**Hand-over after the visit: standard-size metal-gear digital servo**

The customer is a brand that sells robot kits and model-car parts online. They want their own metal-gear digital servo, 200,000 a year. Buyers fit it themselves. Today's returns are mostly burnt motors after a blocked joint, stripped gears and torn leads.

**What it must do**
- 35 kg cm (3.45 N m) at stall on 7.4 V, with a 25 mm horn fitted
- 295 degrees per second unloaded on 7.4 V
- Carry 4.7 kg on that horn: hold it for long periods, or move it half the time and rest unloaded
- Run from 4.8 to 7.4 V; travel 180 degrees for pulses of 500 to 2500 microseconds
- Less than 1 degree of free play at the horn
- Survive being blocked with the power left on, and being turned by hand past its travel

**What it must fit**
- Frame cut-out 41 × 21 mm, four M4 screws on 48.5 × 10 mm
- Output axis 10 mm from the middle of that pattern, toward the lead
- 25-tooth horn spline, 5.9 mm across, 4 mm of it free; horn screw M3 × 6
- Three-way plug at 2.54 mm pitch, supply in the middle
- At most 30 mm below the mounting face, 50 mm overall height, 70 g with lead

**Where it lives**
Indoors and outdoors, up to 40 °C, with dust and splashes but no immersion. It ships in a thin padded bag, so it should take a 1 m drop. A 20 N tug on the lead mustn't reach the joints inside.

**Who makes it**
A small-drives maker with sheet-metal work, die casting, plastics, rubber and metal-powder moulding, turning, milling, grinding, heat treatment, extrusion suppliers and board assembly. Its gear hobs start at module 0.3 and rise in tenths. Motors, bearings, sensors and fasteners come from catalogues.

**Design reasoning**

**What the horn asks of the drive**

Stall is 3.45 N m. On a 25 mm horn that is also a side pull of 3.45 / 0.025 = 138 N on the shaft. The working load of 4.7 kg gives 1.15 N m, a third of stall. So I size strength for stall and heat for the working load.

The cut-out allows a body of 40 × 20.5 mm. A brushed can motor 17 mm across and 19.5 long is about the largest that stands upright in it with a wall around it. At 7.4 V it runs at 16,000 rpm. At stall it would draw 4.3 A, so the controller is to cap the current at 4.1 A, which gives 17 mN m and spares the bearings.

**The ratio has a narrow window**

With a gear efficiency of 0.7, torque needs at least 3.45 / (0.017 × 0.7) = 290 : 1. Speed allows at most 16,000 / 49.2 = 325 : 1. I choose 50/10 × 49/11 × 36/9 × 34/10 = 303 : 1. That gives 3.6 N m and 317 degrees per second.

Three stages would need 6.7 : 1 each. At module 0.5 a 10-tooth pinion would then drive a 67-tooth wheel about 34 mm across, far wider than the slot. Four stages fit.

**Folding four stages into the slot**

Giving each gear its own axis would put the output about 38 mm from the motor, the whole inside length. Instead the train folds back and forth between two pins. The centre pin is 11 mm from the output and the end pin 9.1 mm further on. Profile shifts bring the first three stages to the same 9.1 mm.

The motor stands directly under the end pin, so that pin can't reach down to the deck plate. A moulded tower, open toward the first wheel, stands round the motor pinion and holds the pin above it. The second wheel has a cup-shaped hub that turns over the tower.

A motor under the output would take the sensor's place. The sensor would then need gears of its own, whose play would enter the feedback. With the motor at the far end, potentiometer and board lie under the output.

**Teeth and pins**

Modules rise with load: 0.3, 0.3, 0.4 and 0.5. At stall the last mesh carries 3.45 / 0.0085 = 406 N over 4 mm of face. The three steel wheels and their pinions are 16MnCr5, hobbed and case-hardened. A hob can't run out against a larger wheel, so each pinion is a separate piece pressed into its wheel. The motor pinion sees only 11 N and is brass.

The third gear is pushed the same way by both its meshes: 406 + 141 = 547 N on the centre pin. I estimate 800 MPa in a 2 mm hardened dowel whose foot is clamped in a brass bush. At 1.5 mm it would be (2/1.5)³, or 2.4 times, as much. The end pin carries under 150 N, so a 1.5 mm needle roller serves there.

**Carrying the output shaft**

The tooth force along the line of action is 406 / cos 20° = 432 N. The bearings' middles are 7.8 mm apart, which puts 324 N on the lower and 108 N on the upper. A 6 × 10 bearing, rated 218 N static, would be overloaded below at every stall. A 6 × 13 × 3.5, rated 345 to 440 N depending on the maker, fits inside the output wheel and runs on a stud of the deck. In the top cover the horn's pull adds to the tooth force, and together they can reach about 340 N. That would dent a 6 × 10 ball bearing, and a 6 × 13 can't pass between the stop posts. A bronze bush of 6 × 10 × 2.5 can, and sees 340 / (6 × 2.5) = 23 MPa of the 40 or so that it stands. Greased, it costs 340 × 0.1 × 0.003 = 0.1 N m at stall.

The output gear combines teeth, spline, stop lug, bearing seat and an oblong socket. Cutting these would take many set-ups, and the lug stands in a turning tool's way. At this volume I mould it from stainless 420 powder, with every form drawing along the axis, then tap, harden and grind it.

**Knowing the angle, and stopping past it**

The potentiometer sits on the output axis. A small acetal coupler presses onto its flats and into the gear's socket, so no gear play enters the reading. The controller uses 180 degrees. The lug meets two posts in the top cover at 95 degrees each way, inside the 220-degree track. The lug sweeps only the side that the third wheel leaves free.

**Heat, and the blocked joint**

Holding 1.15 N m takes 3.8 mN m at the motor, or 0.88 A; with a little margin, 0.9² × 1.6 ohm = 1.3 W. Moving the load takes about 1.4 A and 3.1 W, or 1.6 W at half duty, all with the winding cold.

A plastic case would trap this heat. The middle of the case is therefore an aluminium 6063 extrusion, sawn and milled, with a cradle bored to 17.08 mm around the motor. The outside is about 65 cm². At 10 W/m²K and 30 K above a 40 °C room it sheds 2 W at best. I reckon with 1.7 W, because the plastic ends run cooler.

No case this small sheds a stall: 4.1² × 1.6 = 27 W. The board is to measure motor current through a shunt, and the controller is to fall back to 0.95 A after 3 s.

**Covers, seals and lead**

Both covers and the deck are moulded in PBT-GF30: stiff, light, and able to form seats, ribs and bosses in one shot. Walls are mostly about 1.2 mm with 0.6 degrees of draft. The top cover carries the ears, which have a rib against knocks.

A 0.6 mm cord lies in a 0.46 mm groove at each seam, squeezed 23%. O-rings seal the shaft and the four screw heads. A silicone strain relief is trapped in a notch of the bottom cover. Its flange is wider than the notch, and its passages are 1.2 mm for 1.3 mm wires. A brass band, crimped round the three wires, sits in a pocket of the flange and takes a tug on the lead. It is 5.9 mm wide, against 5.1 for the notch.

Inside, two wires run to the motor and three to the potentiometer. The latter have a loop of slack, so that the board can be soldered before it is laid in.

**Assembly and service**

The deck is the base. The deck bush goes in, the first gear slides in from the side, and the pins follow. The potentiometer is screwed on below. The deck enters the shell, the motor comes up from below, and two screws hold it from above. Output, second and third gears drop on, then the seal and the top cover. The lead's wires go through the strain relief before the band is crimped on and drawn into its pocket. Board and bottom cover follow, and four 1.6 × 30 screws clamp the stack from below.

The same four screws open it. The third, second and output gears then lift out from the top; the first stays captive under the tower's cap. The motor needs the third and second gears off and two wires unsoldered.

**Check against the brief**

- Stall torque with a 25 mm horn: to be tested. The drive gives 3.6 N m, and the upper bush takes 0.1 of it, which leaves 3.5. With the horn's pull the lower bearing sees about 430 N, so it must be a make rated 440 N, and must be checked for dents after stalls.
- Speed: to be tested. The ratio gives 317 degrees per second, 7% over the target, before drag in the gears and the shaft seal. It takes 1.2 mN m of drag at the motor to use that up. With a 15,000 rpm winding 0.12 mN m would do it, so I chose the faster one.
- 4.7 kg load: 1.3 to 1.6 W against 1.7 W, but copper at 70 °C has a fifth more resistance. That makes 1.6 W holding and 1.9 W moving, so moving it is missed at 40 °C. It needs a motor with less winding loss or a larger cooling surface; then both are to be tested at 40 °C.
- Supply and pulses: the circuit is planned for them, but only the bare board is drawn; to be tested. Torque falls to about 2.4 N m at 4.8 V.
- Travel: met by the mechanism, 180 degrees within 190.
- Free play: estimated 0.7 degrees; to be tested.
- Blocked with power on: missed, as a stall overloads the flanks of the last two stages (see below). With wider faces it is to be tested; it also depends on controller software still to be written.
- Turned past its travel: missed in a warm case. Stall torque puts 530 N on a stop post, or 105 MPa. PBT-GF30 stands about 130 MPa at room temperature but under 100 at 70 °C, so the posts must get more section or a metal core, and then be tested.
- Cut-out, screws, output position, spline, horn screw and plug: met, with a body of 40 × 20.5 mm, 4.4 mm holes on 48.5 × 10, the axis 10 mm toward the lead, 25 teeth on 5.9 mm with 4 mm free, an M3 thread 6 mm deep, and 2.54 mm pitch with the red wire in the middle. The soft strain relief goes through the cut-out first, with the servo tilted.
- Depth below the mounting face 26.6 mm of 30, height 44.5 mm of 50: met.
- Mass: estimated at 60 to 70 g with the lead; to be weighed.
- Splashes, dust and the 1 m drop: to be tested.
- 20 N tug: to be tested. The 0.1 mm squeeze in the passages, on about 100 mm² of wire at 0.1 MPa and a friction of 0.5, holds just 5 N, so the band must hold the tug. It grips about 9 mm² of insulation. At a friction of 0.3 the crimp must press with 20 / (9 × 0.3) = 7 MPa, a little over half of what PVC stands. The flange is soft, so the wires have 2 mm of slack behind the band.

Two more weak spots remain. The flanks of the last two stages see an estimated 2700 MPa at stall. Case-hardened steel stands about 2400 even briefly, and the output gear's 420 less. Both meshes need wider faces before release, for which 5.5 mm of height is free; until then even a short stall can dent the flanks. The lower bearing's stud is plastic, at an estimated 50 to 60 MPa, and gives about 0.05 mm. Its creep under a long-held load in a warm case has yet to be worked out; if that is too much, the deck must be die-cast.

design.py (build123d, millimetres) builds the pieces and their assembly, and ends with product, the parts list, where each made piece names the folder of its shop programs. Its other words: bodies: what moves as one, the first standing still; joins: how the copies of a body hold; joints: a tree, each at 0 in the pose drawn; stops: copies that meet at the end of a range; couples: gears, screws, belts and cables; cables: drawn only; order: each copy with the way it comes from, and how far; show: about six seconds of the product at work; yearly: how many are made in a year; spec: the ratings, loads, sizes and flows of such a product; drives: what moves each axis; tools: tool points with their payload. Part 1 of 2:

FILE: design.py
"""Standard-size digital servo, 35 kg cm: a brushed motor turns a 25-tooth output spline through four spur stages."""

import math

from build123d import *


UP = (Align.CENTER, Align.CENTER, Align.MIN)
DOWN = (Align.CENTER, Align.CENTER, Align.MAX)
DRAFT, INSIDE_ROUND, ROOT_ROUND = 0.6, 0.5, 0.3  # of all moulded walls: their slope, their corners in plan, their foot
EDGE_BREAK, LEAD_IN = 0.15, 0.3  # chamfers
END_FLOAT, RUNNING_GAP, SLIP, SET_BACK = 0.05, 0.02, 0.05, 0.2  # along a shaft, round it, a side in a pocket, and of a face that must not bear

# ---- Case. Names that end in _Z are heights above the floor, but STUD_BORE_Z is from the underside of the deck's plate
LENGTH, WIDTH, HEIGHT, CORNER = 40, 20.5, 40.5, 1.5
SHELL_Z, COVER_Z = 5, 26.6  # the two seams
SHELL_H = COVER_Z - SHELL_Z
SCREW_X, SCREW_Y = 17.25, 7.5
SCREW_PLACES = [(i * SCREW_X, j * SCREW_Y) for i in (-1, 1) for j in (-1, 1)]
SCREW_D, SCREW_L, SCREW_PITCH, SCREW_HEAD_D, SCREW_THREAD_L, SCREW_HEAD_H = 1.6, 30, 0.7, 3.6, 7, 1.3
SCREW_HOLE, SCREW_PILOT, PILOT_DEPTHS = 1.7, 1.35, (5.8, 8)  # pilots at the motor end and the cable end
REBATE_L, REBATE_W, REBATE_R = 37.6, 18.1, 1.1  # takes the deck above and the bottom cover below
SPIGOT_L, SPIGOT_W = REBATE_L - 2 * SLIP, REBATE_W - 2 * SLIP
GASKET_CORD, GASKET_GROOVE_W, GASKET_GROOVE_H = 0.6, 0.75, 0.46  # moulded in each cover's rim; the shell's plain end squeezes the cord 23%

# ---- Gear train: module, teeth and profile shift of each gear
PRESSURE_ANGLE, BACKLASH = 20, 0.015  # off each gear's teeth
TOPPING = 0.04  # off the tip circle of a shifted pinion, so that its teeth keep a land
MOTOR_PINION, WHEEL_1 = (0.3, 10, 0.35), (0.3, 50, 0)
PINION_1, WHEEL_2 = (0.3, 11, 0.4), (0.3, 49, -0.05)
PINION_2, WHEEL_3 = (0.4, 9, 0.4), (0.4, 36, -0.14)
PINION_3, OUTPUT_WHEEL = (0.5, 10, 0.4), (0.5, 34, -0.4)
STAGES = [wheel[1] / pinion[1] for pinion, wheel in ((MOTOR_PINION, WHEEL_1), (PINION_1, WHEEL_2), (PINION_2, WHEEL_3), (PINION_3, OUTPUT_WHEEL))]  # 303 : 1 in all
OUTPUT_X = 10
CENTRE_X = OUTPUT_X - PINION_3[0] * (PINION_3[1] + OUTPUT_WHEEL[1]) / 2
PIN_SPACING = 9.1  # the shifts bring the first three stages to it
END_X = CENTRE_X - PIN_SPACING  # the motor stands in line under the end pin
BEARING_PRESS, PLASTIC_PRESS, PIN_PRESS = 0.01, 0.03, 0.012  # interference of a bearing in steel, of a seat in plastic, and of the end pin in its seat
CLOSE_FIT = 0.01  # play of a bearing's inner ring and of the end pin; with the teeth's and the centre pin's it gives 0.7 deg at the output
CENTRE_PIN_D, CENTRE_SEAT, CENTRE_BORE, CENTRE_PIN_L, CENTRE_PIN_Z = 2.008, 2, 2.03, 14, 24
END_BORE, END_PIN_L, END_PIN_Z = 1.5, 7.8, 29.8
END_PIN_D = END_BORE - CLOSE_FIT
BUSH_D, BUSH_H, BUSH_Z = 4, 2, 36.2
MOTOR_PINION_Z, MOTOR_PINION_H = 25.2, 2.5
GEAR_1_Z, WHEEL_1_H, PINION_1_H = 26.7, 0.9, 2.9
WHEEL_2_Z, WHEEL_2_H, WHEEL_3_H = 28.05, 1.4, 2
WHEEL_1_BORE, WHEEL_2_BORE, WHEEL_3_BORE = 3.6, 4, 5.3
STUB_1_D, STUB_2_D, STUB_3_D = WHEEL_1_BORE + 0.02, WHEEL_2_BORE + 0.02, WHEEL_3_BORE + 0.03  # each holds over twice its stall torque
HUB_D, HUB_H, HUB_CHAMFER = 10.6, 4.85, 0.4
HUB_ROOM_D, HUB_ROOF = 8.6, 1.5  # the hub is a cup over the deck's tower
TRAIN_TOP_Z = BUSH_Z - SET_BACK
PINION_2_Z = WHEEL_2_Z + HUB_H - HUB_ROOF
PINION_2_H = TRAIN_TOP_Z - PINION_2_Z
PINION_3_H = TRAIN_TOP_Z - (GEAR_1_Z + PINION_1_H + END_FLOAT)
DECK_BUSH_H = GEAR_1_Z - END_FLOAT - CENTRE_PIN_Z

# ---- Output gear, heights from the lower edge of its skirt
OUTPUT_Z, OUTPUT_H, OUTPUT_WHEEL_H, TOOTH_CHAMFER = 28.1, 16.4, 4, 0.25
SKIRT_D, SKIRT_H = 15, 1.7  # under the wheel, round the lower bearing
WHEEL_TOP = SKIRT_H + OUTPUT_WHEEL_H
SPLINE_TEETH, SPLINE_D, SPLINE_L, SPLINE_ROUND = 25, 5.9, 4, 0.7  # the 25T horn spline of standard servos
SPLINE_ROOT_D, SPLINE_LAND = 5.3, 0.12
HORN_THREAD, HORN_PITCH, HORN_THREAD_L, HORN_DRILL, HORN_DRILL_L, HORN_SINK_D = 3, 0.5, 6, 2.5, 7.6, 3.7  # for the horn's M3 x 6 screw
# The upper bearing is a plain bush. The lower one is pressed in by its outer ring before it meets its journal, on which it slides:
# no press goes through the balls. Its seat closes it by 0.006 of its C3 clearance of 0.008 to 0.023.
BEARING_BORE, UPPER_BORE, BEARING_D, BEARING_H, UPPER_BEARING_Z = 6, 6.01, 10, 2.5, 36.4
LOWER_BEARING_D, LOWER_BEARING_H, LOWER_RING_WALL = 13, 3.5, 0.7
JOURNAL_D, COLLAR_D, BEARING_SEAT_D = BEARING_BORE - CLOSE_FIT, 6.5, LOWER_BEARING_D - BEARING_PRESS
COLLAR_TOP = UPPER_BEARING_Z - END_FLOAT - OUTPUT_Z
RING_CHAMFER, CAGE_DEPTH = 0.1, 0.3  # of the bearings
BEARING_RELIEF_D, BEARING_RELIEF_H = 11.6, 0.2  # clears the lower bearing's inner ring and cage
SOCKET_L, SOCKET_W, SOCKET_H, SOCKET_R = 4.2, 3.4, 1.9, 0.6  # oblong, so that it clocks the coupler to the stop lug
SOCKET_BASE = LOWER_BEARING_H + BEARING_RELIEF_H
GATE_NOTCH_W, GATE_NOTCH_DEPTH, GATE_NOTCH_H = 1.6, 0.7, 1.1  # in both long sides of the socket: room for the coupler's gate vestige, either way round
COUPLER_PRESS, COUPLER_FUNNEL = 0.015, 0.4  # on the potentiometer's flats, which takes about 20 N; the lead-in that turns them into line
TRAVEL, STOP_TRAVEL = 180, 190  # degrees: commanded, and between the stops, which keep the wiper on its 220 deg track
LUG_FROM, LUG_TO, LUG_ANGLE, LUG_H = 5.4, 7.6, 16, 2.3  # the stop lug on the wheel: its radii, its width and its height
SEAL_BORE, SEAL_CORD, SEAL_GROOVE_D, SEAL_GROOVE_H, SEAL_LEAD_IN = 5.8, 0.8, 7.3, 0.95, 0.2
# The spline's grooves run out in a ramp, which opens the greased shaft seal from its 5.7 in the groove onto the journal
RAMP_ANGLE, RAMP_ROUND = 18, 0.5
JOURNAL_TOP, RAMP_TOP = UPPER_BEARING_Z + BEARING_H + SEAL_GROOVE_H - OUTPUT_Z, OUTPUT_H - SPLINE_L
RAMP_D = JOURNAL_D - 2 * (RAMP_TOP - JOURNAL_TOP) * math.tan(math.radians(RAMP_ANGLE))

# ---- Top cover, heights from its rim
WALL = 1.2
ROOF_H, ROOF_W, ROOF_FROM, ROOF_TO = 12.7, 19, -16, 14.1
FACET_FOOT_X, FACET_END_H = -18.4, 10.1  # steep facet at the motor end, gentle one at the cable end
LEDGE_LOW_H, LEDGE_DROP, LEDGE_KNEE_X, EDGE_ROUND = 8, 0.3, 3.5, 0.2
BOSS_D, BOSS_ROUND, BOSS_BLEND, SHAFT_HOLE = 14.2, 0.55, 0.6, 6.2
LABEL_FROM, LABEL_TO, LABEL_W, LABEL_R, LABEL_DEPTH = -15.2, -4.3, 17.4, 0.3, 0.1
DIMPLE_AT, DIMPLE_D, DIMPLE_DEPTH, DIMPLE_PIP_D, DIMPLE_PIP_H = (-5.8, 0.8), 2.9, 0.35, 0.8, 0.25
EAR_SPAN, EAR_T = 54.5, 1.9
MOUNT_X, MOUNT_Y, MOUNT_D, MOUNT_SLOT = 48.5, 10, 4.4, 2.6  # the mounting pattern of standard servos
RIB_TIP_X, RIB_ROOT_X, RIB_H, RIB_T = 25.7, 19.8, 2.5, 1.3
ROOM_L, ROOM_W, SCREW_BOSS_D, BUSH_BOSS_D, BEARING_BOSS_D, WEB_T, WEB_Z = 37.5, 18, 4, 6.4, 12.4, 0.9, 36.8
WHEEL_ROOM_D, WHEEL_ROOM_H = ROOM_W + SLIP, 7.5  # round the output wheel
STOP_T, STOP_CLEAR_D = 6, 15.7  # the two stop posts, 105 MPa at the stall torque: their thickness, and the room that they leave the third wheel
STOP_CORE_D, STOP_CORE_AT = 1.8, (8.2, 2.8)  # cores each post out: along its face from the output's axis, and behind it

# ---- Shell
SHELL_WALL, BAY_R, PORT_D, PORT_SLIT, PORT_SLIT_L, THROAT_W = 1.3, 7.5, 2.2, 1.8, 2.8, 17.6
CRADLE_D, CRADLE_DIE_D = 17.08, 16.6  # round the motor: as milled, as extruded; the deck floats in its rebate and follows it
WAIST_X, WAIST_T, WAIST_GAP = 0.5, 2, 15  # two ribs between motor and board

# ---- Gear deck
DECK_Z, DECK_T, DECK_RIM_H, DECK_RIM_T, DECK_PAD_D = 25, 1.4, 1.4, 0.9, 4.4
DECK_TOP, DECK_CHAMFER = DECK_T + DECK_RIM_H, 0.2
MOTOR_Z, MOTOR_SCREW_Y, MOTOR_SCREW_HOLE, MOTOR_SEAT_W = 23.2, 6, 1.8, 3.6
TOWER_D, TOWER_WINDOW_X, TOWER_CAP_Z, TOWER_STEP = 7.6, 1.1, 29, 0.35  # carries the end pin over the motor pinion
THRUST_D, STUD_D, STUD_BORE, STUD_BORE_Z = 3.2, 7.4, 2.2, 1.9
PLINTH_D, PLINTH_H, WHEEL_WELL_D = 12, 1.3, 15.9  # round the stud's foot; the well clears the first wheel
GUSSET_T, GUSSETS = 1.4, ((0, 8.4), (46, 9.2), (-46, 9.2), (90, 8.6), (-90, 8.6))  # way and reach
POCKET_WALL, POT_SCREW_X, POT_SCREW_BOSS_D = 1.2, 3.2, 3.7
KEEL_T, KEEL_H, KEEL_SPANS = 1.2, 1.8, ((CENTRE_X, 14.4), (OUTPUT_X, 17.2))  # ribs across the underside, at the centre pin and the stud
GATE_POST_X, GATE_POST_D = 16.2, 2.4  # on the pocket's wall; its free end takes the gate, and it feeds the plinth

# ---- Bottom cover
FLOOR_T, RECESS_H, RECESS_X, RECESS_Y = 1.4, 1.25, 15.2, 5.4
HEAD_SEAT_D, HEAD_SEAT_Z, HEAD_SEAL_BORE, HEAD_SEAL_CORD, HEAD_SEAL_D, HEAD_SEAL_H = 3.8, 1.7, 1.6, 0.5, 2.8, 0.4
COLUMN_D, STEP_Z, POST_L, POST_W, RIDGE_W, RIDGE_H, RIDGE_CRUSH = 3.4, 2.7, 1.4, 1.4, 0.5, 0.25, 0.04
LIP_T, SPIGOT_TOP_Z, END_GAP, SIDE_GAP = 0.8, 6.4, 7.6, 6  # the lip inside the gasket, and its gaps for motor and strain relief

# ---- Motor, potentiometer and board
MOTOR_D, MOTOR_L, MOTOR_BOSS_D, MOTOR_BOSS_H, MOTOR_SHAFT_D, MOTOR_SHAFT_L = 17, 19.5, 5, 1.2, 1.5, 4.5
MOTOR_ROUND, MOTOR_THREAD, MOTOR_PITCH, MOTOR_THREAD_L, MOTOR_SCREW_L = 0.5, 1.6, 0.35, 3, 5
KNURL_D = 1.56  # over the straight knurl on the shaft's end, which is drawn plain
TAG_Y, TAG_H, TAG_W, TAG_T = 4.4, 1.7, 1.6, 0.3
POT_SIDE, POT_H, POT_CORNER, POT_BORE_L, POT_PILOT_D, POT_PILOT_H = 10, 4.6, 0.8, 3.6, 4, 1
POT_SHAFT_D, POT_TIP_FLATS, POT_TIP_L = 2, 1.2, 2
POT_LEG_X, POT_LEG_PITCH, POT_LEG_W, POT_LEG_L = 3.5, 2.5, 1, 2.5
POT_SCREW_L, POT_SCREW_HEAD_D = 4, 5.5
BOARD_L, BOARD_T, BOARD_Z, BOARD_PLAY = 15, 1, 7.6, 0.1  # its play a side in the shell's pocket
BOARD_W, BOARD_X = REBATE_W - 2 * BOARD_PLAY, WAIST_X + BOARD_PLAY + BOARD_L / 2
BOARD_POCKET = (BOARD_L + 2 * BOARD_PLAY, REBATE_W, REBATE_R)
REBATE_H, BOARD_SEAT = COVER_Z - DECK_Z, BOARD_Z + BOARD_T - SHELL_Z  # depths of the shell's two rebates, and of the board's pocket
BOARD_POSTS = [(BOARD_X + i * 6.2, j * 8.1) for i in (-1, 1) for j in (-1, 1)]
LEAD_HOLE, MOTOR_WIRE_HOLE, POT_WIRE_HOLE = 1, 0.9, 0.6
LEAD_PADS = [(-3, y) for y in (-2.2, 0, 2.2)]  # ground, supply, signal; on the board, from its middle
MOTOR_PADS = [(-6, y) for y in (-TAG_Y, TAG_Y)]
POT_PADS = [(4.4, y) for y in (4, 5.5, 7)]  # ground, wiper, 3.3 V

# ---- Lead
WIRE_D, MOTOR_WIRE_D, POT_WIRE_D = 1.3, 1, 0.7
LEAD_Z = 3.55
LOOP_Z, LOOP_PITCH, LOOP = 14.3, 0.9, (((8.5, -3), (-1, 0)), ((3.5, 1), (0, 1)), ((7, 5.5), (1, 0.3)))  # slack in the potentiometer's wires
RELIEF_L, RELIEF_ROOT, RELIEF_TIP, RELIEF_ROUND = 6.1, (6.6, 3.7, 1.55), (5.8, 3.1, 1.3), 0.4  # its sections: width, height, corner
NECK_W, NECK_Z, NECK_H, NECK_R = 5.4, 2.2, 2.9, 0.6
FLANGE_T, FLANGE_W, FLANGE_H = 3.5, 6.9, 4.1  # with a pocket for the band, which leaves 1 mm in front of it
BAND_L, BAND_T = 2.5, 1  # the band round the three wires, wider than the notch
BAND_W, BAND_H = 3 * WIRE_D + 2 * BAND_T, WIRE_D + 2 * BAND_T
SAG_X, SAG_Z = 10, 2.6  # where the wires' slack behind the band hangs lowest
NOTCH_W, NOTCH_Z, GRIP_D, GRIP_WEB = 5.1, 2.35, 1.2, 0.6  # the notch squeezes the neck, and the passage the wires
PLUG_L, PLUG_W, PLUG_T, PLUG_PITCH = 14.2, 7.9, 2.6, 2.54  # JR servo plug, for 0.64 square pins
PLUG_CELL, PLUG_NOSE, PLUG_MOUTH, CONTACT_L, CONTACT_SIDE, CONTACT_PIN = 1.9, 1, 1, 11, 1.8, 0.64
PLUG_WAIST_Y, PLUG_WAIST_L, PLUG_WAIST_H = 6.5, 6, 0.2  # the shallow step across its underside
WINDOW_Y, WINDOW_L, WINDOW_W, LANCE_L, LANCE_H = 4.75, 2.5, 1.4, 2, 0.38
PLUG_AT, PLUG_YAW, PLUG_ROLL = (45.2, -23.3, 3.45), -22, 38


def drafted(size, height):
    """What a size grows to over a height of moulded wall."""
    return size + 2 * height * math.tan(math.radians(DRAFT))


def tip_d(gear):
    module, teeth, shift = gear
    return module * (teeth + 2 + 2 * shift) - TOPPING * (shift > 0)


def teeth_outline(gear, outside=None):
    """An involute gear with one tooth on +x."""
    module, teeth, shift = gear
    pressure = math.radians(PRESSURE_ANGLE)
    base, tip = module * teeth / 2 * math.cos(pressure), (outside or tip_d(gear)) / 2
    root = module * (teeth / 2 - 1.25 + shift)
    thickness = module * (math.pi / 2 + 2 * shift * math.tan(pressure)) - BACKLASH

    def flank(radius, side):
        roll = math.acos(min(base / radius, 1))
        half = thickness / (module * teeth) + math.tan(pressure) - pressure - math.tan(roll) + roll
        return Vector(radius * math.cos(half), side * radius * math.sin(half))

    blend = root + 0.35 * module  # where the hob's round tip leaves the flank
    foot = max(base, blend)
    radii = [foot + (tip - foot) * share for share in (0, 0.15, 0.4, 0.7, 1)]
    with BuildLine() as tooth:
        for side in (-1, 1):
            Spline([flank(r, side) for r in radii])
            if blend < base:
                Line(flank(blend, side), flank(base, side))
        ThreePointArc(flank(tip, -1), (tip, 0), flank(tip, 1))
        ThreePointArc(flank(blend, 1), Vector(root, 0).rotate(Axis.Z, 180 / teeth), flank(blend, -1).rotate(Axis.Z, 360 / teeth))
    with BuildSketch() as outline:
        make_face([edge.rotate(Axis.Z, 360 * k / teeth) for k in range(teeth) for edge in tooth.edges()])
    return outline.sketch


def spline_corners():
    """The output's serration: straight flanks, with a land at tip and root."""
    tooth = [(SPLINE_D / 2 + 0.01, 0), (SPLINE_ROOT_D / 2, 180 / SPLINE_TEETH)]
    return [tuple(Vector(r, side * SPLINE_LAND / 2).rotate(Axis.Z, turn + 360 * k / SPLINE_TEETH))[:2] for k in range(SPLINE_TEETH) for r, turn in tooth for side in (-1, 1)]


def turned(profile):
    """A solid of revolution about z from (diameter, height) corners."""
    with BuildPart() as blank:
        with BuildSketch(Plane.XZ):
            with BuildLine():
                Polyline([(d / 2, z) for d, z in profile], close=True)
            make_face()
        revolve(axis=Axis.Z)
    return blank.part


def pinion_profile(gear, height, stub, stub_h):
    """The teeth are turned down at one end to a stub, whose lands are pressed into the wheel."""
    tip, c = tip_d(gear), EDGE_BREAK
    return [(stub - 2 * c, 0), (stub, c), (stub, stub_h), (tip, stub_h), (tip, height - c), (tip - 2 * c, height)]


def pinion(gear, height, stub, stub_h, bore):
    with BuildPart() as body:
        add(turned([(bore, 0), *pinion_profile(gear, height, stub, stub_h), (bore, height)]))
        extrude(teeth_outline(gear, outside=tip_d(gear) + RUNNING_GAP), height, mode=Mode.INTERSECT)
    return body.part


def plain_wheel(gear, height, bore):
    with BuildPart() as wheel:
        extrude(teeth_outline(gear), height)
        with Locations((0, 0, height)):
            CounterSinkHole(bore / 2, bore / 2 + EDGE_BREAK, counter_sink_angle=90)
    return wheel.part


def make_motor_pinion():
    with BuildPart() as body:
        extrude(teeth_outline(MOTOR_PINION), MOTOR_PINION_H)
        with Locations((0, 0, MOTOR_PINION_H)):
            CounterSinkHole(MOTOR_SHAFT_D / 2, MOTOR_SHAFT_D / 2 + EDGE_BREAK, counter_sink_angle=90)
    return body.part


def make_pinion_1():
    return pinion(PINION_1, PINION_1_H, STUB_1_D, WHEEL_1_H, CENTRE_BORE)


def make_pinion_2():
    return pinion(PINION_2, PINION_2_H, STUB_2_D, HUB_ROOF, END_BORE)


def make_pinion_3():
    return pinion(PINION_3, PINION_3_H, STUB_3_D, WHEEL_3_H, CENTRE_BORE)


def make_wheel_1():
    return plain_wheel(WHEEL_1, WHEEL_1_H, WHEEL_1_BORE)


def make_wheel_2():
    with BuildPart() as wheel:
        Cylinder(HUB_D / 2, HUB_H, align=UP)
        chamfer(wheel.edges().group_by(Axis.Z)[-1], HUB_CHAMFER)
        extrude(teeth_outline(WHEEL_2), WHEEL_2_H)
        Cylinder(HUB_ROOM_D / 2, HUB_H - HUB_ROOF, align=UP, mode=Mode.SUBTRACT)
        with Locations((0, 0, HUB_H)):
            CounterSinkHole(WHEEL_2_BORE / 2, WHEEL_2_BORE / 2 + EDGE_BREAK, counter_sink_angle=90)
    return wheel.part


def make_wheel_3():
    return plain_wheel(WHEEL_3, WHEEL_3_H, WHEEL_3_BORE)


def socket_outline(over=0):
    with BuildSketch() as oblong:
        RectangleRounded(SOCKET_L + over, SOCKET_W + over, SOCKET_R)
    return oblong.sketch


def output_gear_skin():
    """The output gear's outside, as a solid."""
    tip = tip_d(OUTPUT_WHEEL) + RUNNING_GAP
    with BuildPart() as wheel:
        Cylinder(tip / 2, WHEEL_TOP, align=UP)
        chamfer(wheel.edges().group_by(Axis.Z)[-1], TOOTH_CHAMFER)
        extrude(teeth_outline(OUTPUT_WHEEL).moved(Pos(0, 0, SKIRT_H)), OUTPUT_WHEEL_H, mode=Mode.INTERSECT)
    with BuildPart() as journal:
        add(turned([(0, 0), (JOURNAL_D, 0), (JOURNAL_D, JOURNAL_TOP), (RAMP_D, RAMP_TOP), (0, RAMP_TOP)]))
        fillet(journal.edges().filter_by(GeomType.CIRCLE).sort_by(Axis.Z)[1], RAMP_ROUND)
    with BuildPart() as gear:
        with Locations((0, 0, JOURNAL_TOP)):
            Cylinder(SPLINE_D / 2, OUTPUT_H - JOURNAL_TOP, align=UP)
        fillet(gear.edges().group_by(Axis.Z)[-1], SPLINE_ROUND)
        with BuildSketch():
            Polygon(spline_corners(), align=None)
        extrude(amount=OUTPUT_H, mode=Mode.INTERSECT)
        add(journal.part)
        Cylinder(COLLAR_D / 2, COLLAR_TOP, align=UP)
        Cylinder(SKIRT_D / 2, SKIRT_H, align=UP)
        add(wheel.part)
        with BuildSketch(Plane.XZ.rotated((0, 0, -LUG_ANGLE / 2))):
            with Locations((LUG_FROM, WHEEL_TOP)):
                Rectangle(LUG_TO - LUG_FROM, LUG_H, align=(Align.MIN, Align.MIN))
        revolve(axis=Axis.Z, revolution_arc=LUG_ANGLE)
    return gear.part


def output_gear_pocket(seat=BEARING_SEAT_D):
    """The lower bearing's seat, the relief over it and the coupler's socket."""
    with BuildPart() as pocket:
        add(turned([(0, 0), (seat + 2 * LEAD_IN, 0), (seat, LEAD_IN), (seat, LOWER_BEARING_H), (BEARING_RELIEF_D, LOWER_BEARING_H), (BEARING_RELIEF_D, SOCKET_BASE), (0, SOCKET_BASE)]))
        extrude(socket_outline(), SOCKET_BASE + SOCKET_H)
        with BuildSketch():
            RectangleRounded(GATE_NOTCH_W, SOCKET_W + 2 * GATE_NOTCH_DEPTH, ROOT_ROUND)
        extrude(amount=SOCKET_BASE + GATE_NOTCH_H)
    return pocket.part


def make_output_gear():
    with BuildPart() as gear:
        add(output_gear_skin())
        add(output_gear_pocket(), mode=Mode.SUBTRACT)
        with Locations((0, 0, OUTPUT_H)):
            CounterSinkHole(HORN_THREAD / 2, HORN_SINK_D / 2, HORN_THREAD_L, 90)
            Hole(HORN_DRILL / 2, HORN_DRILL_L)
    return gear.part


def pin_bush(bore, height):
    # its outside is knurled, and drawn plain
    with BuildPart() as bush:
        Cylinder(BUSH_D / 2, height, align=UP)
        chamfer(bush.edges().group_by(Axis.Z)[-1], LEAD_IN)
        with Locations(Plane.XY.rotated((180, 0, 0))):
            CounterSinkHole(bore / 2, bore / 2 + EDGE_BREAK, counter_sink_angle=90)
    return bush.part


def make_cover_bush():
    return pin_bush(CENTRE_BORE, BUSH_H)


def make_end_bush():
    return pin_bush(END_BORE, BUSH_H)


def make_deck_bush():
    return pin_bush(CENTRE_SEAT, DECK_BUSH_H)


def make_coupler():
    # snug in the socket and on the flats, so that the potentiometer follows without play
    flats = POT_TIP_FLATS - COUPLER_PRESS
    with BuildPart() as coupler:
        extrude(socket_outline(PLASTIC_PRESS), SOCKET_H)
        chamfer(coupler.edges().group_by(Axis.Z)[-1], LEAD_IN)
        with BuildSketch():
            Rectangle(POT_SHAFT_D + 2 * SLIP, flats)
        extrude(amount=SOCKET_H, mode=Mode.SUBTRACT)
        chamfer(coupler.faces().sort_by(Axis.Z)[0].inner_wires()[0].edges(), COUPLER_FUNNEL)
    return coupler.part


def ledge_height(x):
    """Of the ramp that runs up each side of the top cover from the motor end."""
    return LEDGE_LOW_H + (ROOF_H - LEDGE_DROP - LEDGE_LOW_H) * (x + LENGTH / 2) / (LEDGE_KNEE_X + LENGTH / 2)


LEDGE_LINE = [(-LENGTH / 2, LEDGE_LOW_H), (LEDGE_KNEE_X, ROOF_H - LEDGE_DROP), (ROOF_TO, ROOF_H - LEDGE_DROP), (LENGTH / 2, FACET_END_H - LEDGE_DROP)]
FACET_RUN = (ROOF_FROM - FACET_FOOT_X) / (ROOF_H - ledge_height(FACET_FOOT_X))
ROOF_LINE = [(FACET_FOOT_X - FACET_RUN, ledge_height(FACET_FOOT_X) - 1), (ROOF_FROM, ROOF_H), (ROOF_TO, ROOF_H), (LENGTH / 2, FACET_END_H)]


def tier(plan, line, sunk=(0, 0), edge=0):
    """A drafted block on a plan, cut off on top along a line of (x, height), which may be moved along and down."""
    with BuildPart() as block:
        extrude(plan, HEIGHT - COVER_Z)
        draft(block.faces().sort_by(Axis.Z)[1:-1], Plane.XY, DRAFT)
        with BuildSketch(Plane.XZ):
            with BuildLine():
                Polyline([(x + sunk[0], z - sunk[1]) for x, z in [(line[0][0], -1), *line, (line[-1][0], -1)]], close=True)
            make_face()
        extrude(amount=WIDTH, both=True, mode=Mode.INTERSECT)
        if edge:
            fillet([e for e in block.edges() if e.bounding_box().min.Z > 1], edge)
    return block.part


def case_plan(width):
    with BuildSketch() as plan:
        RectangleRounded(LENGTH, width, CORNER)
    return plan.sketch


def top_cover_skin():
    """The top cover's outside, as a solid."""
    skirt, roof = tier(case_plan(WIDTH), LEDGE_LINE, edge=EDGE_ROUND), tier(case_plan(ROOF_W), ROOF_LINE, edge=EDGE_ROUND)
    with BuildPart() as skin:
        add([skirt, roof])
        with BuildSketch(Plane.XY.offset(FACET_END_H)):
            with Locations((OUTPUT_X, 0)):
                Circle(BOSS_D / 2)
        extrude(amount=HEIGHT - COVER_Z - FACET_END_H)
        fillet(skin.edges().group_by(Axis.Z)[-1], BOSS_ROUND)
        fillet([e for e in skin.edges() if e.geom_type in (GeomType.CIRCLE, GeomType.ELLIPSE) and e.length > 3 and FACET_END_H < (e @ 0.5).Z < ROOF_H + 0.01], BOSS_BLEND)
        with BuildSketch():
            RectangleRounded(EAR_SPAN, WIDTH, CORNER)
        extrude(amount=EAR_T, taper=DRAFT)
        with BuildSketch():
            with GridLocations(MOUNT_X, MOUNT_Y, 2, 2):
                Circle(MOUNT_D / 2)
            with GridLocations(EAR_SPAN, MOUNT_Y, 2, 2):
                Rectangle(EAR_SPAN - MOUNT_X, MOUNT_SLOT)
        extrude(amount=EAR_T, mode=Mode.SUBTRACT)
        with BuildSketch(Plane.XZ):
            with BuildLine():
                Polyline((-RIB_TIP_X, EAR_T), (RIB_TIP_X, EAR_T), (RIB_ROOT_X, EAR_T + RIB_H), (-RIB_ROOT_X, EAR_T + RIB_H), close=True)
            make_face()
        extrude(amount=RIB_T / 2, both=True)
        with BuildSketch(Plane.XY.offset(ROOF_H)):
            with Locations(((LABEL_FROM + LABEL_TO) / 2, 0)):
                RectangleRounded(LABEL_TO - LABEL_FROM, LABEL_W, LABEL_R)
        extrude(amount=-LABEL_DEPTH, mode=Mode.SUBTRACT)
        with Locations((*DIMPLE_AT, ROOF_H - LABEL_DEPTH - DIMPLE_DEPTH)):
            Cone(DIMPLE_PIP_D, DIMPLE_D / 2, DIMPLE_DEPTH, align=UP, mode=Mode.SUBTRACT)
            Cone(DIMPLE_PIP_D / 2, DIMPLE_PIP_D / 4, DIMPLE_PIP_H, align=UP)
    return skin.part


def plan_between_bosses(length, width, boss_d):
    """A rectangle that goes round a boss in each corner."""
    with BuildSketch() as plan:
        Rectangle(length, width)
        with GridLocations(2 * SCREW_X + boss_d, 2 * SCREW_Y + boss_d, 2, 2):
            RectangleRounded(2 * boss_d, 2 * boss_d, boss_d / 2, mode=Mode.SUBTRACT)
        fillet([v for v in plan.vertices() if abs(v.X) > length / 2 - 0.01 or abs(v.Y) > width / 2 - 0.01], INSIDE_ROUND)
    return plan.sketch


def gasket_groove_outline():
    with BuildSketch() as outline:
        RectangleRounded(SPIGOT_L + 2 * GASKET_GROOVE_W, SPIGOT_W + 2 * GASKET_GROOVE_W, REBATE_R + GASKET_GROOVE_W)
    return outline.sketch


def stop_posts_plan():
    """Each post runs from the bearing's boss to a side wall, with one face on the radius where the lug meets it."""
    with BuildSketch() as plan:
        with Locations(Location((OUTPUT_X, 0), (STOP_TRAVEL + LUG_ANGLE) / 2)):
            with Locations((LUG_FROM, 0)):
                Rectangle(WIDTH / 2, STOP_T, align=(Align.MIN, Align.MIN))
            with Locations(STOP_CORE_AT):
                Circle(STOP_CORE_D / 2, mode=Mode.SUBTRACT)
        mirror(about=Plane.XZ)
        with Locations((CENTRE_X, 0)):
            Circle(STOP_CLEAR_D / 2, mode=Mode.SUBTRACT)
    return plan.sketch


def top_cover_room():
    # all that is hollow in the top cover
    rim, seat, bush = DECK_Z + DECK_TOP - COVER_Z, UPPER_BEARING_Z - COVER_Z, BUSH_Z - COVER_Z
    low = tier(plan_between_bosses(ROOM_L, ROOM_W, SCREW_BOSS_D), LEDGE_LINE, (0, WALL), ROOT_ROUND)
    high = tier(plan_between_bosses(ROOM_L, ROOF_W - 2 * WALL, SCREW_BOSS_D), ROOF_LINE, (WALL / 4, WALL), ROOT_ROUND)
    with BuildPart() as room:
        add([low, high])
        with BuildSketch():
            with Locations((OUTPUT_X, 0)):
                Circle(WHEEL_ROOM_D / 2)
        extrude(amount=WHEEL_ROOM_H, taper=DRAFT)
        with Locations((OUTPUT_X, 0, seat)):
            Cylinder(BEARING_BOSS_D / 2, ROOF_H, align=UP, mode=Mode.SUBTRACT)
        with BuildSketch(Plane.XY.offset(OUTPUT_Z + WHEEL_TOP + LEAD_IN - COVER_Z)):
            add(stop_posts_plan())
        extrude(amount=ROOF_H, mode=Mode.SUBTRACT)
        with Locations((CENTRE_X, 0, bush + SLIP), (END_X, 0, bush + SLIP)):
            Cylinder(BUSH_BOSS_D / 2, ROOF_H, align=UP, mode=Mode.SUBTRACT)
        with Locations((0, 0, WEB_Z - COVER_Z)):
            Box(OUTPUT_X - END_X, WEB_T, ROOF_H, align=UP, mode=Mode.SUBTRACT)
        with Locations((CENTRE_X, 0, WEB_Z - COVER_Z), (END_X, 0, WEB_Z - COVER_Z)):
            Box(WEB_T, ROOM_W, ROOF_H, align=UP, mode=Mode.SUBTRACT)
        with BuildSketch():
            RectangleRounded(REBATE_L, REBATE_W, REBATE_R)
        extrude(amount=rim)
        extrude(gasket_groove_outline(), GASKET_GROOVE_H)
        for x, depth in zip((-SCREW_X, SCREW_X), PILOT_DEPTHS):
            with BuildSketch(Plane.XY.offset(rim)):
                with Locations((x, -SCREW_Y), (x, SCREW_Y)):
                    Circle(SCREW_PILOT / 2)
            extrude(amount=depth, taper=DRAFT)
        with Locations([(x, y, rim) for x, y in SCREW_PLACES]):
            Cone(SCREW_HOLE / 2, SCREW_PILOT / 2 - SLIP, LEAD_IN, align=UP)
        for x in (CENTRE_X, END_X):
            with Locations((x, 0, 0)):
                add(turned([(0, bush), (BUSH_D + 2 * LEAD_IN, bush), (BUSH_D - PLASTIC_PRESS, bush + LEAD_IN), (BUSH_D - PLASTIC_PRESS, bush + BUSH_H), (0, bush + BUSH_H)]))
        outside, shoulder = BEARING_D - PLASTIC_PRESS, seat + BEARING_H
        with Locations((OUTPUT_X, 0, 0)):
            add(turned([(0, seat), (outside + 2 * LEAD_IN, seat), (outside, seat + LEAD_IN), (outside, shoulder),
                        (SEAL_GROOVE_D + 2 * SEAL_LEAD_IN, shoulder), (SEAL_GROOVE_D, shoulder + SEAL_LEAD_IN),
                        (SEAL_GROOVE_D, shoulder + SEAL_GROOVE_H), (SHAFT_HOLE, shoulder + SEAL_GROOVE_H), (SHAFT_HOLE, HEIGHT - COVER_Z), (0, HEIGHT - COVER_Z)]))
    return room.part


def make_top_cover():
    with BuildPart() as cover:
        add(top_cover_skin())
        add(top_cover_room(), mode=Mode.SUBTRACT)
    return cover.part


def shell_section():
    # the extrusion: a cradle that takes the motor's heat, a bay for board and potentiometer, and an open screw port in each corner
    with BuildSketch() as section:
        RectangleRounded(LENGTH, WIDTH, CORNER)
        with Locations((END_X, 0)):
            Circle(CRADLE_DIE_D / 2, mode=Mode.SUBTRACT)
            RectangleRounded(OUTPUT_X - END_X, THROAT_W, ROOT_ROUND, align=(Align.MIN, Align.CENTER), mode=Mode.SUBTRACT)
        with Locations((LENGTH / 2 - SHELL_WALL, 0)):
            RectangleRounded(LENGTH / 2 + BAY_R / 2, WIDTH - 2 * SHELL_WALL, BAY_R, align=(Align.MAX, Align.CENTER), mode=Mode.SUBTRACT)
        with Locations((WAIST_X, 0)):
            with GridLocations(0, (WAIST_GAP + WIDTH) / 2, 1, 2):
                SlotOverall((WIDTH - WAIST_GAP) / 2, WAIST_T, rotation=90)
        for x, y in SCREW_PLACES:
            with Locations(Location((x, y), math.degrees(math.atan2(-y / SCREW_Y, -x / SCREW_X)))):
                Circle(PORT_D / 2, mode=Mode.SUBTRACT)
                Rectangle(PORT_SLIT_L, PORT_SLIT, align=(Align.MIN, Align.CENTER), mode=Mode.SUBTRACT)
    return section.sketch


def make_shell():
    with BuildPart() as shell:
        extrude(shell_section(), SHELL_H)
        with Locations((END_X, 0)):
            Hole(CRADLE_D / 2)
        with BuildSketch(Plane.XY, Plane.XY.offset(SHELL_H - REBATE_H)):
            RectangleRounded(REBATE_L, REBATE_W, REBATE_R)
        extrude(amount=REBATE_H, mode=Mode.SUBTRACT)
        # the board's pocket, in the two ribs and the far corners
        with BuildSketch():
            with Locations((BOARD_X, 0)):
                RectangleRounded(*BOARD_POCKET)
        extrude(amount=BOARD_SEAT, mode=Mode.SUBTRACT)
    return shell.part


def deck_pockets():
    """What the deck's lower mould half reaches up into: the room for the motor's boss and pinion, and the potentiometer's."""
    with BuildPart() as pockets:
        with BuildSketch(Plane.XY.offset(MOTOR_Z - DECK_Z)):
            with Locations((END_X, 0)):
                RegularPolygon(MOTOR_BOSS_D / 2 + SLIP, 8, major_radius=False, rotation=22.5)  # the mould's halves shut on its flats
        extrude(amount=TOWER_CAP_Z - MOTOR_Z, taper=DRAFT)
        with Locations((OUTPUT_X, 0, 0)):
            top = OUTPUT_Z + LOWER_BEARING_H - DECK_Z
            pilot = POT_PILOT_D + 2 * SLIP
            add(turned([(0, 0), (pilot + 2 * LEAD_IN, 0), (pilot, LEAD_IN), (pilot, POT_PILOT_H + SET_BACK), (drafted(STUD_BORE, top), STUD_BORE_Z), (STUD_BORE, top), (0, top)]))
        with BuildSketch(Plane.XY.offset(SET_BACK - POT_H)):
            with Locations((POT_SCREW_X, 0)):
                Circle(SCREW_PILOT / 2)
        extrude(amount=POT_H, taper=DRAFT)
    return pockets.part


def pin_seats():
    with BuildPart() as seats:
        for x, seat, lead_in, gear, floor in ((CENTRE_X, BUSH_D - PLASTIC_PRESS, LEAD_IN, GEAR_1_Z, CENTRE_PIN_Z), (END_X, END_PIN_D - PIN_PRESS, EDGE_BREAK, PINION_2_Z, END_PIN_Z)):
            mouth = gear - END_FLOAT
            with Locations((x, 0, -DECK_Z)):
                add(turned([(0, floor), (seat, floor), (seat, mouth - lead_in), (seat + 2 * lead_in, mouth), (0, mouth)]))
    return seats.part


def stud_plinth():
    level, shoulder = DECK_T + PLINTH_H, OUTPUT_Z - DECK_Z
    with BuildPart() as plinth:
        with Locations((OUTPUT_X, 0, 0)):
            add(turned([(0, DECK_T), (PLINTH_D + 2 * PLINTH_H, DECK_T), (PLINTH_D, level), (STUD_D + 2 * (shoulder - level), level), (STUD_D, shoulder), (0, shoulder)]))
        with BuildSketch(Plane.XY.offset(DECK_T)):
            for way, reach in GUSSETS:
                with Locations(Location((OUTPUT_X, 0), way)):
                    Rectangle(reach, GUSSET_T, align=(Align.MIN, Align.CENTER))
        extrude(amount=PLINTH_H)
        with Locations((CENTRE_X, 0, DECK_T)):
            Cylinder(WHEEL_WELL_D / 2, shoulder, align=UP, mode=Mode.SUBTRACT)
    return plinth.part


def make_deck():
    seat, cap, post = MOTOR_Z - DECK_Z, TOWER_CAP_Z - DECK_Z, OUTPUT_Z - DECK_Z
    tower = PINION_2_Z - END_FLOAT - DECK_Z
    with BuildPart() as deck:
        with BuildSketch():
            RectangleRounded(SPIGOT_L, SPIGOT_W, REBATE_R)
        extrude(amount=DECK_TOP)
        chamfer(deck.edges().filter_by(Plane.XY), DECK_CHAMFER)
        extrude(plan_between_bosses(SPIGOT_L - 2 * DECK_RIM_T, SPIGOT_W - 2 * DECK_RIM_T, DECK_PAD_D).moved(Pos(0, 0, DECK_T)), DECK_RIM_H, mode=Mode.SUBTRACT)
        # the tower: a wall round the motor pinion, open toward the first wheel, under a cap that holds the end pin
        with BuildSketch(Plane.XY.offset(DECK_T)):
            with Locations((END_X, 0)):
                Circle(TOWER_D / 2)
            split(bisect_by=Plane.YZ.offset(END_X + TOWER_WINDOW_X), keep=Keep.BOTTOM)
        extrude(amount=tower - TOWER_STEP - DECK_T, taper=DRAFT)
        with Locations((END_X, 0, cap)):
            Cylinder(MOTOR_BOSS_D / 2 - 2 * SLIP, tower - TOWER_STEP - cap, align=UP)
            Cylinder(THRUST_D / 2, tower - cap, align=UP)
        # the short stud that carries the lower bearing, on a plinth whose gussets lead its load to the rim
        add(stud_plinth())
        top = post + LOWER_BEARING_H
        with Locations((OUTPUT_X, 0, 0)):
            add(turned([(0, DECK_T), (JOURNAL_D, DECK_T), (JOURNAL_D, top - LEAD_IN), (JOURNAL_D - 2 * LEAD_IN, top), (0, top)]))
        # underneath: the motor's seat, the boss of the bush, two cross ribs, and the potentiometer's pocket with its screw boss and gate post
        with BuildSketch():
            with Locations((END_X, 0)):
                Circle(TOWER_D / 2)
                SlotCenterToCenter(2 * MOTOR_SCREW_Y, MOTOR_SEAT_W, rotation=90)
            with Locations((CENTRE_X, 0)):
                Circle(BUSH_BOSS_D / 2)
            with Locations((END_X, 0)):
                Rectangle(POT_SCREW_X - END_X, WALL, align=(Align.MIN, Align.CENTER))
        extrude(amount=seat)
        with BuildSketch():
            for x, span in KEEL_SPANS:
                with Locations((x, 0)):
                    Rectangle(KEEL_T, span)
        extrude(amount=-KEEL_H)
        with BuildSketch():
            with Locations((OUTPUT_X, 0)):
                RectangleRounded(POT_SIDE + 2 * POCKET_WALL, POT_SIDE + 2 * POCKET_WALL, POCKET_WALL + INSIDE_ROUND)
        extrude(amount=SET_BACK - POT_H, taper=DRAFT)
        with BuildSketch():
            with Locations((POT_SCREW_X, 0)):
                Circle(POT_SCREW_BOSS_D / 2)
            with Locations((GATE_POST_X, 0)):
                Circle(GATE_POST_D / 2)
        extrude(amount=SET_BACK - POT_H, taper=DRAFT)
        with BuildSketch():
            with Locations((OUTPUT_X, 0)):
                RectangleRounded(POT_SIDE + 2 * SLIP, POT_SIDE + 2 * SLIP, INSIDE_ROUND)
        extrude(amount=-POT_H, taper=-DRAFT, mode=Mode.SUBTRACT)
        add(deck_pockets(), mode=Mode.SUBTRACT)
        with Locations(SCREW_PLACES):
            Hole(SCREW_HOLE / 2)
        with Locations((END_X, MOTOR_SCREW_Y), (END_X, -MOTOR_SCREW_Y)):
            Hole(MOTOR_SCREW_HOLE / 2)
        add(pin_seats(), mode=Mode.SUBTRACT)
    return deck.part


def screw_recesses():
    """The four corner recesses, each with a seat for the screw's head and its O-ring."""
    with BuildPart() as recesses:
        with BuildSketch():
            with GridLocations(LENGTH, WIDTH, 2, 2):
                RectangleRounded(LENGTH - 2 * RECESS_X, WIDTH - 2 * RECESS_Y, SCREW_X - RECESS_X)
        extrude(amount=RECESS_H)
        with Locations(SCREW_PLACES):
            Cylinder(HEAD_SEAT_D / 2, HEAD_SEAT_Z, align=UP)
            Cylinder(HEAD_SEAL_D / 2, HEAD_SEAT_Z + HEAD_SEAL_H, align=UP)
    return recesses.part


def bottom_cover_skin():
    """The bottom cover's outside up to the seam, as a solid."""
    with BuildPart() as skin:
        with BuildSketch(Plane.XY.offset(SHELL_Z)):
            RectangleRounded(LENGTH, WIDTH, CORNER)
        extrude(amount=-SHELL_Z, taper=DRAFT)
        add(screw_recesses(), mode=Mode.SUBTRACT)
    return skin.part


def bottom_cover_room(boss_d, inset=0):
    """The plan of the bottom cover's inside. The motor's can and the strain relief's flange back the gasket where the lip has its gaps."""
    with BuildSketch() as plan:
        add(plan_between_bosses(SPIGOT_L - 2 * (LIP_T + inset), SPIGOT_W - 2 * (LIP_T + inset), boss_d))
        Rectangle(LENGTH - 2 * (WALL + inset), END_GAP - 2 * inset)
        with Locations((END_X, 0)):
            Rectangle(SIDE_GAP - 2 * inset, WIDTH - 2 * (WALL + inset))
    return plan.sketch

def make_bottom_cover():
    groove = SHELL_Z - GASKET_GROOVE_H
    with BuildPart() as cover:
        add(bottom_cover_skin())
        # the gasket's groove, and the lip inside it that holds it stretched and centres the cover in the shell
        with BuildSketch(Plane.XY.offset(groove)):
            add(gasket_groove_outline())
        extrude(amount=GASKET_GROOVE_H, mode=Mode.SUBTRACT)
        with BuildSketch(Plane.XY.offset(groove)):
            RectangleRounded(SPIGOT_L, SPIGOT_W, REBATE_R)
        extrude(amount=SPIGOT_TOP_Z - groove)
        chamfer(cover.edges().group_by(Axis.Z)[-1], DECK_CHAMFER)
        # the inside
        with BuildSketch(Plane.XY.offset(SPIGOT_TOP_Z)):
            add(bottom_cover_room(COLUMN_D))
        extrude(amount=STEP_Z - SPIGOT_TOP_Z, taper=DRAFT, mode=Mode.SUBTRACT)
        with BuildSketch(Plane.XY.offset(FLOOR_T)):
            add(bottom_cover_room(2 * (SCREW_X - RECESS_X + WALL), SLIP))
        extrude(amount=STEP_Z - FLOOR_T, mode=Mode.SUBTRACT)
        # four posts press the board into the shell's pocket, each by a ridge that crushes
        ridge = BOARD_Z + RIDGE_CRUSH - RIDGE_H
        with BuildSketch(Plane.XY.offset(FLOOR_T)):
            with Locations(BOARD_POSTS):
                Rectangle(POST_L, POST_W)
        extrude(amount=ridge - FLOOR_T, taper=DRAFT)
        with BuildSketch(Plane.XY.offset(ridge)):
            with Locations(BOARD_POSTS):
                Rectangle(2 * RIDGE_W, 2 * RIDGE_W)
        extrude(amount=RIDGE_H, taper=45)
        add(screw_recesses(), mode=Mode.SUBTRACT)
        with BuildSketch(Plane.XY.offset(HEAD_SEAT_Z + HEAD_SEAL_H)):
            with Locations(SCREW_PLACES):
                Circle(SCREW_HOLE / 2)
        extrude(amount=SPIGOT_TOP_Z - HEAD_SEAT_Z, taper=-DRAFT, mode=Mode.SUBTRACT)
        with BuildSketch(Plane.YZ.offset(LENGTH / 2)):
            with Locations((0, NOTCH_Z)):
                RectangleRounded(NOTCH_W, 2 * NECK_H, NECK_R, align=(Align.CENTER, Align.MIN))
        extrude(amount=-2 * WALL, mode=Mode.SUBTRACT)
    return cover.part


def lead_passage(beyond=0):
    with BuildPart() as passage:
        with BuildSketch(Plane.YZ.offset(-WALL - FLANGE_T)):
            Rectangle(2 * WIRE_D, GRIP_WEB)
            with GridLocations(WIRE_D, 0, 3, 1):
                Circle(GRIP_D / 2)
        extrude(amount=WALL + FLANGE_T + RELIEF_L + beyond)
    return passage.part


def strain_relief_skin():
    with BuildPart() as skin:
        for x, section in ((0, RELIEF_ROOT), (RELIEF_L, RELIEF_TIP)):
            with BuildSketch(Plane.YZ.offset(x)):
                RectangleRounded(*section)
        loft()
        fillet(skin.faces().sort_by(Axis.X)[-1].edges(), RELIEF_ROUND)
        with BuildSketch(Plane.YZ) as neck:
            with Locations((0, NECK_Z - LEAD_Z)):
                Rectangle(NECK_W, NECK_H, align=(Align.CENTER, Align.MIN))
            fillet(neck.vertices().group_by(Axis.Y)[0], NECK_R)
        extrude(amount=-WALL)
        # the gasket's groove runs on across the neck
        with Locations((-WALL, 0, SHELL_Z - GASKET_GROOVE_H - LEAD_Z)):
            Box(SPIGOT_L / 2 + GASKET_GROOVE_W + WALL - LENGTH / 2, NECK_W, NECK_H, align=(Align.MIN, Align.CENTER, Align.MIN), mode=Mode.SUBTRACT)
        with BuildSketch(Plane.YZ.offset(-WALL)):
            RectangleRounded(FLANGE_W, FLANGE_H, NECK_R)
        extrude(amount=-FLANGE_T)
    return skin.part


def make_strain_relief():
    with BuildPart() as relief:
        add(strain_relief_skin())
        add(lead_passage(), mode=Mode.SUBTRACT)
        with BuildSketch(Plane.YZ.offset(-WALL - FLANGE_T)):
            SlotOverall(BAND_W - PLASTIC_PRESS, BAND_H - PLASTIC_PRESS)
        extrude(amount=BAND_L, mode=Mode.SUBTRACT)
    return relief.part


def make_lead_band():
    # a strip crimped round the wires; its seam is drawn closed, and their squeeze is left out
    with BuildPart() as band:
        with BuildSketch(Plane.YZ):
            SlotOverall(BAND_W, BAND_H)
            SlotOverall(3 * WIRE_D, WIRE_D, mode=Mode.SUBTRACT)
        extrude(amount=BAND_L)
    return band.part


def make_board():
    with BuildPart() as board:
        with BuildSketch():
            RectangleRounded(BOARD_L, BOARD_W, REBATE_R)
            for places, hole in ((LEAD_PADS, LEAD_HOLE), (MOTOR_PADS, MOTOR_WIRE_HOLE), (POT_PADS, POT_WIRE_HOLE)):
                with Locations(places):
                    Circle(hole / 2, mode=Mode.SUBTRACT)
        extrude(amount=BOARD_T)
    return board.part


def make_motor():
    with BuildPart() as motor:
        Cylinder(MOTOR_D / 2, MOTOR_L, align=DOWN)
        fillet(motor.edges().filter_by(GeomType.CIRCLE), MOTOR_ROUND)
        Cylinder(MOTOR_BOSS_D / 2, MOTOR_BOSS_H, align=UP)
        chamfer(motor.edges().group_by(Axis.Z)[-1], LEAD_IN)
        with Locations((0, 0, -MOTOR_L)):
            Cylinder(MOTOR_BOSS_D / 2, MOTOR_BOSS_H, align=DOWN)
            with Locations((0, TAG_Y), (0, -TAG_Y)):
                Box(TAG_T, TAG_W, TAG_H, align=DOWN)
        Hole(MOTOR_SHAFT_D / 2 + RUNNING_GAP, MOTOR_L)
        with Locations((0, MOTOR_SCREW_Y), (0, -MOTOR_SCREW_Y)):
            Hole(MOTOR_THREAD / 2, MOTOR_THREAD_L)
    return motor.part


def make_motor_shaft():
    with BuildPart() as shaft:
        with Locations((0, 0, MOTOR_SHAFT_L)):
            Cylinder(MOTOR_SHAFT_D / 2, MOTOR_SHAFT_L + MOTOR_L - END_FLOAT, align=DOWN)
            Cylinder(KNURL_D / 2, MOTOR_PINION_H, align=DOWN)
        chamfer(shaft.edges().group_by(Axis.Z)[-1], EDGE_BREAK)
    return shaft.part


def make_potentiometer():
    with BuildPart() as pot:
        with BuildSketch():
            RectangleRounded(POT_SIDE, POT_SIDE, POT_CORNER)
        extrude(amount=-POT_H)
        Cylinder(POT_PILOT_D / 2, POT_PILOT_H, align=UP)
        Hole(POT_SHAFT_D / 2 + RUNNING_GAP, POT_BORE_L)
        with Locations((POT_LEG_X, 0, -POT_H)):
            with GridLocations(0, POT_LEG_PITCH, 1, 3):
                Box(TAG_T, POT_LEG_W, POT_LEG_L, align=DOWN)
    return pot.part


def make_potentiometer_shaft():
    shoulder = OUTPUT_Z + SOCKET_BASE - SET_BACK - DECK_Z
    with BuildPart() as shaft:
        with Locations((0, 0, shoulder)):
            Cylinder(POT_SHAFT_D / 2, shoulder + POT_BORE_L - END_FLOAT, align=DOWN)
        with BuildSketch(Plane.XY.offset(shoulder)):
            Circle(POT_SHAFT_D / 2)
            Rectangle(SOCKET_L, POT_TIP_FLATS, mode=Mode.INTERSECT)
        extrude(amount=POT_TIP_L)
        chamfer(shaft.edges().group_by(Axis.Z)[-1], LEAD_IN)
    return shaft.part


def inner_ring(height, wall):
    with BuildPart() as ring:
        Cylinder(BEARING_BORE / 2 + wall, height, align=UP)
        Hole(BEARING_BORE / 2)
        chamfer(ring.edges().filter_by(GeomType.CIRCLE).group_by(SortBy.RADIUS)[0], RING_CHAMFER)
    return ring.part


def outer_ring(outside, height, wall):
    with BuildPart() as ring:
        Cylinder(outside / 2, height, align=UP)
        chamfer(ring.edges().filter_by(GeomType.CIRCLE), RING_CHAMFER)
        Hole(BEARING_BORE / 2 + wall + RUNNING_GAP)
        with Locations((0, 0, 0), (0, 0, height)):
            Cylinder(outside / 2 - wall, 2 * CAGE_DEPTH, mode=Mode.SUBTRACT)
    return ring.part


def make_upper_bush():
    with BuildPart() as bush:
        Cylinder(BEARING_D / 2, BEARING_H, align=UP)
        Hole(UPPER_BORE / 2)
        chamfer(bush.edges().filter_by(GeomType.CIRCLE), RING_CHAMFER)
    return bush.part


def make_lower_inner_ring():
    return inner_ring(LOWER_BEARING_H, LOWER_RING_WALL)


def make_lower_outer_ring():
    return outer_ring(LOWER_BEARING_D, LOWER_BEARING_H, LOWER_RING_WALL)


def gear_pin(d, length):
    with BuildPart() as pin:
        Cylinder(d / 2, length, align=UP)
        chamfer(pin.edges().filter_by(GeomType.CIRCLE), EDGE_BREAK)
    return pin.part


def make_centre_pin():
    return gear_pin(CENTRE_PIN_D, CENTRE_PIN_L)


def make_end_pin():
    return gear_pin(END_PIN_D, END_PIN_L)


def pan_screw(d, length, head_d, head_h):
    with BuildPart() as screw:
        Cylinder(head_d / 2, head_h, align=UP)
        fillet(screw.edges().group_by(Axis.Z)[-1], head_h / 2)
        with BuildSketch(Plane.XY.offset(head_h)):
            Rectangle(d, d / 4)
            Rectangle(d / 4, d)
        extrude(amount=-0.6 * head_h, mode=Mode.SUBTRACT)
        Cylinder(d / 2, length, align=DOWN)
        chamfer(screw.edges().group_by(Axis.Z)[0], d / 8)
    return screw.part


def make_case_screw():
    return pan_screw(SCREW_D, SCREW_L, SCREW_HEAD_D, SCREW_HEAD_H)


def make_motor_screw():
    return pan_screw(MOTOR_THREAD, MOTOR_SCREW_L, 2 * MOTOR_THREAD, SCREW_HEAD_H)


def make_potentiometer_screw():
    return pan_screw(SCREW_D, POT_SCREW_L, POT_SCREW_HEAD_D, SCREW_HEAD_H)


def o_ring(bore, cord):
    with BuildPart() as ring:
        Torus((bore + cord) / 2, cord / 2)
    return ring.part


def make_shaft_seal():
    return o_ring(SEAL_BORE, SEAL_CORD)


def make_screw_seal():
    return o_ring(HEAD_SEAL_BORE, HEAD_SEAL_CORD)


def make_case_gasket():
    """A round O-ring, as it lies stretched round the spigot."""
    with BuildPart() as gasket:
        with BuildSketch(mode=Mode.PRIVATE) as run:
            RectangleRounded(SPIGOT_L + GASKET_CORD, SPIGOT_W + GASKET_CORD, REBATE_R + GASKET_CORD / 2)
        path = run.wire()
        with BuildSketch(Plane(path @ 0, z_dir=path % 0)):
            Circle(GASKET_CORD / 2)
        sweep(path=path)
    return gasket.part


def make_plug_housing():
    """Its mouths lie at y = 0; a window under each cell takes the contact's lance."""
    with BuildPart() as housing:
        Box(PLUG_W, PLUG_L, PLUG_T, align=(Align.CENTER, Align.MIN, Align.CENTER))
        chamfer(housing.edges().filter_by(Axis.Y).group_by(Axis.Z)[0], LEAD_IN)
        with Locations((0, PLUG_WAIST_Y, -PLUG_T / 2)):
            Box(PLUG_W, PLUG_WAIST_L, 2 * PLUG_WAIST_H, mode=Mode.SUBTRACT)
        with GridLocations(PLUG_PITCH, 0, 3, 1):
            with Locations((0, PLUG_NOSE, 0)):
                Box(PLUG_CELL, PLUG_L, PLUG_CELL, align=(Align.CENTER, Align.MIN, Align.CENTER), mode=Mode.SUBTRACT)
            with Locations((0, WINDOW_Y, -PLUG_T / 2)):
                Box(WINDOW_W, WINDOW_L, PLUG_T, mode=Mode.SUBTRACT)
        with BuildSketch(Plane.XZ):
            with GridLocations(PLUG_PITCH, 0, 3, 1):
                Rectangle(PLUG_CELL, PLUG_CELL)
        extrude(amount=(PLUG_MOUTH - PLUG_CELL) / 2, taper=45, mode=Mode.SUBTRACT)
        with BuildSketch(Plane.XZ):
            with GridLocations(PLUG_PITCH, 0, 3, 1):
                Rectangle(PLUG_MOUTH, PLUG_MOUTH)
        extrude(amount=-PLUG_NOSE, mode=Mode.SUBTRACT)
    return housing.part


def make_plug_contact():
    with BuildPart() as contact:
        with BuildSketch(Plane.XZ):
            Rectangle(CONTACT_SIDE, CONTACT_SIDE)
            Rectangle(CONTACT_PIN, CONTACT_PIN, mode=Mode.SUBTRACT)
        extrude(amount=-CONTACT_L)
        with BuildSketch(Plane.XZ.offset(-CONTACT_L)):
            Circle(WIRE_D / 2)
        extrude(amount=CONTACT_L / 4, mode=Mode.SUBTRACT)
        with BuildSketch(Plane.YZ):
            with Locations((WINDOW_Y + WINDOW_L / 2 - END_FLOAT - PLUG_NOSE, -CONTACT_SIDE / 2)):
                Polygon((0, 0), (-LANCE_L, 0), (0, -LANCE_H), align=None)
        extrude(amount=PLUG_MOUTH / 2, both=True)
    return contact.part


def meshed(gear):
    """Turns a pinion so that a gap faces +x, where its wheel has a tooth."""
    return Rot(0, 0, 180 / gear[1])


OVER = Rot(180, 0, 0)
PLUG = Pos(PLUG_AT) * Rot(0, 0, PLUG_YAW) * Rot(0, PLUG_ROLL, 0)
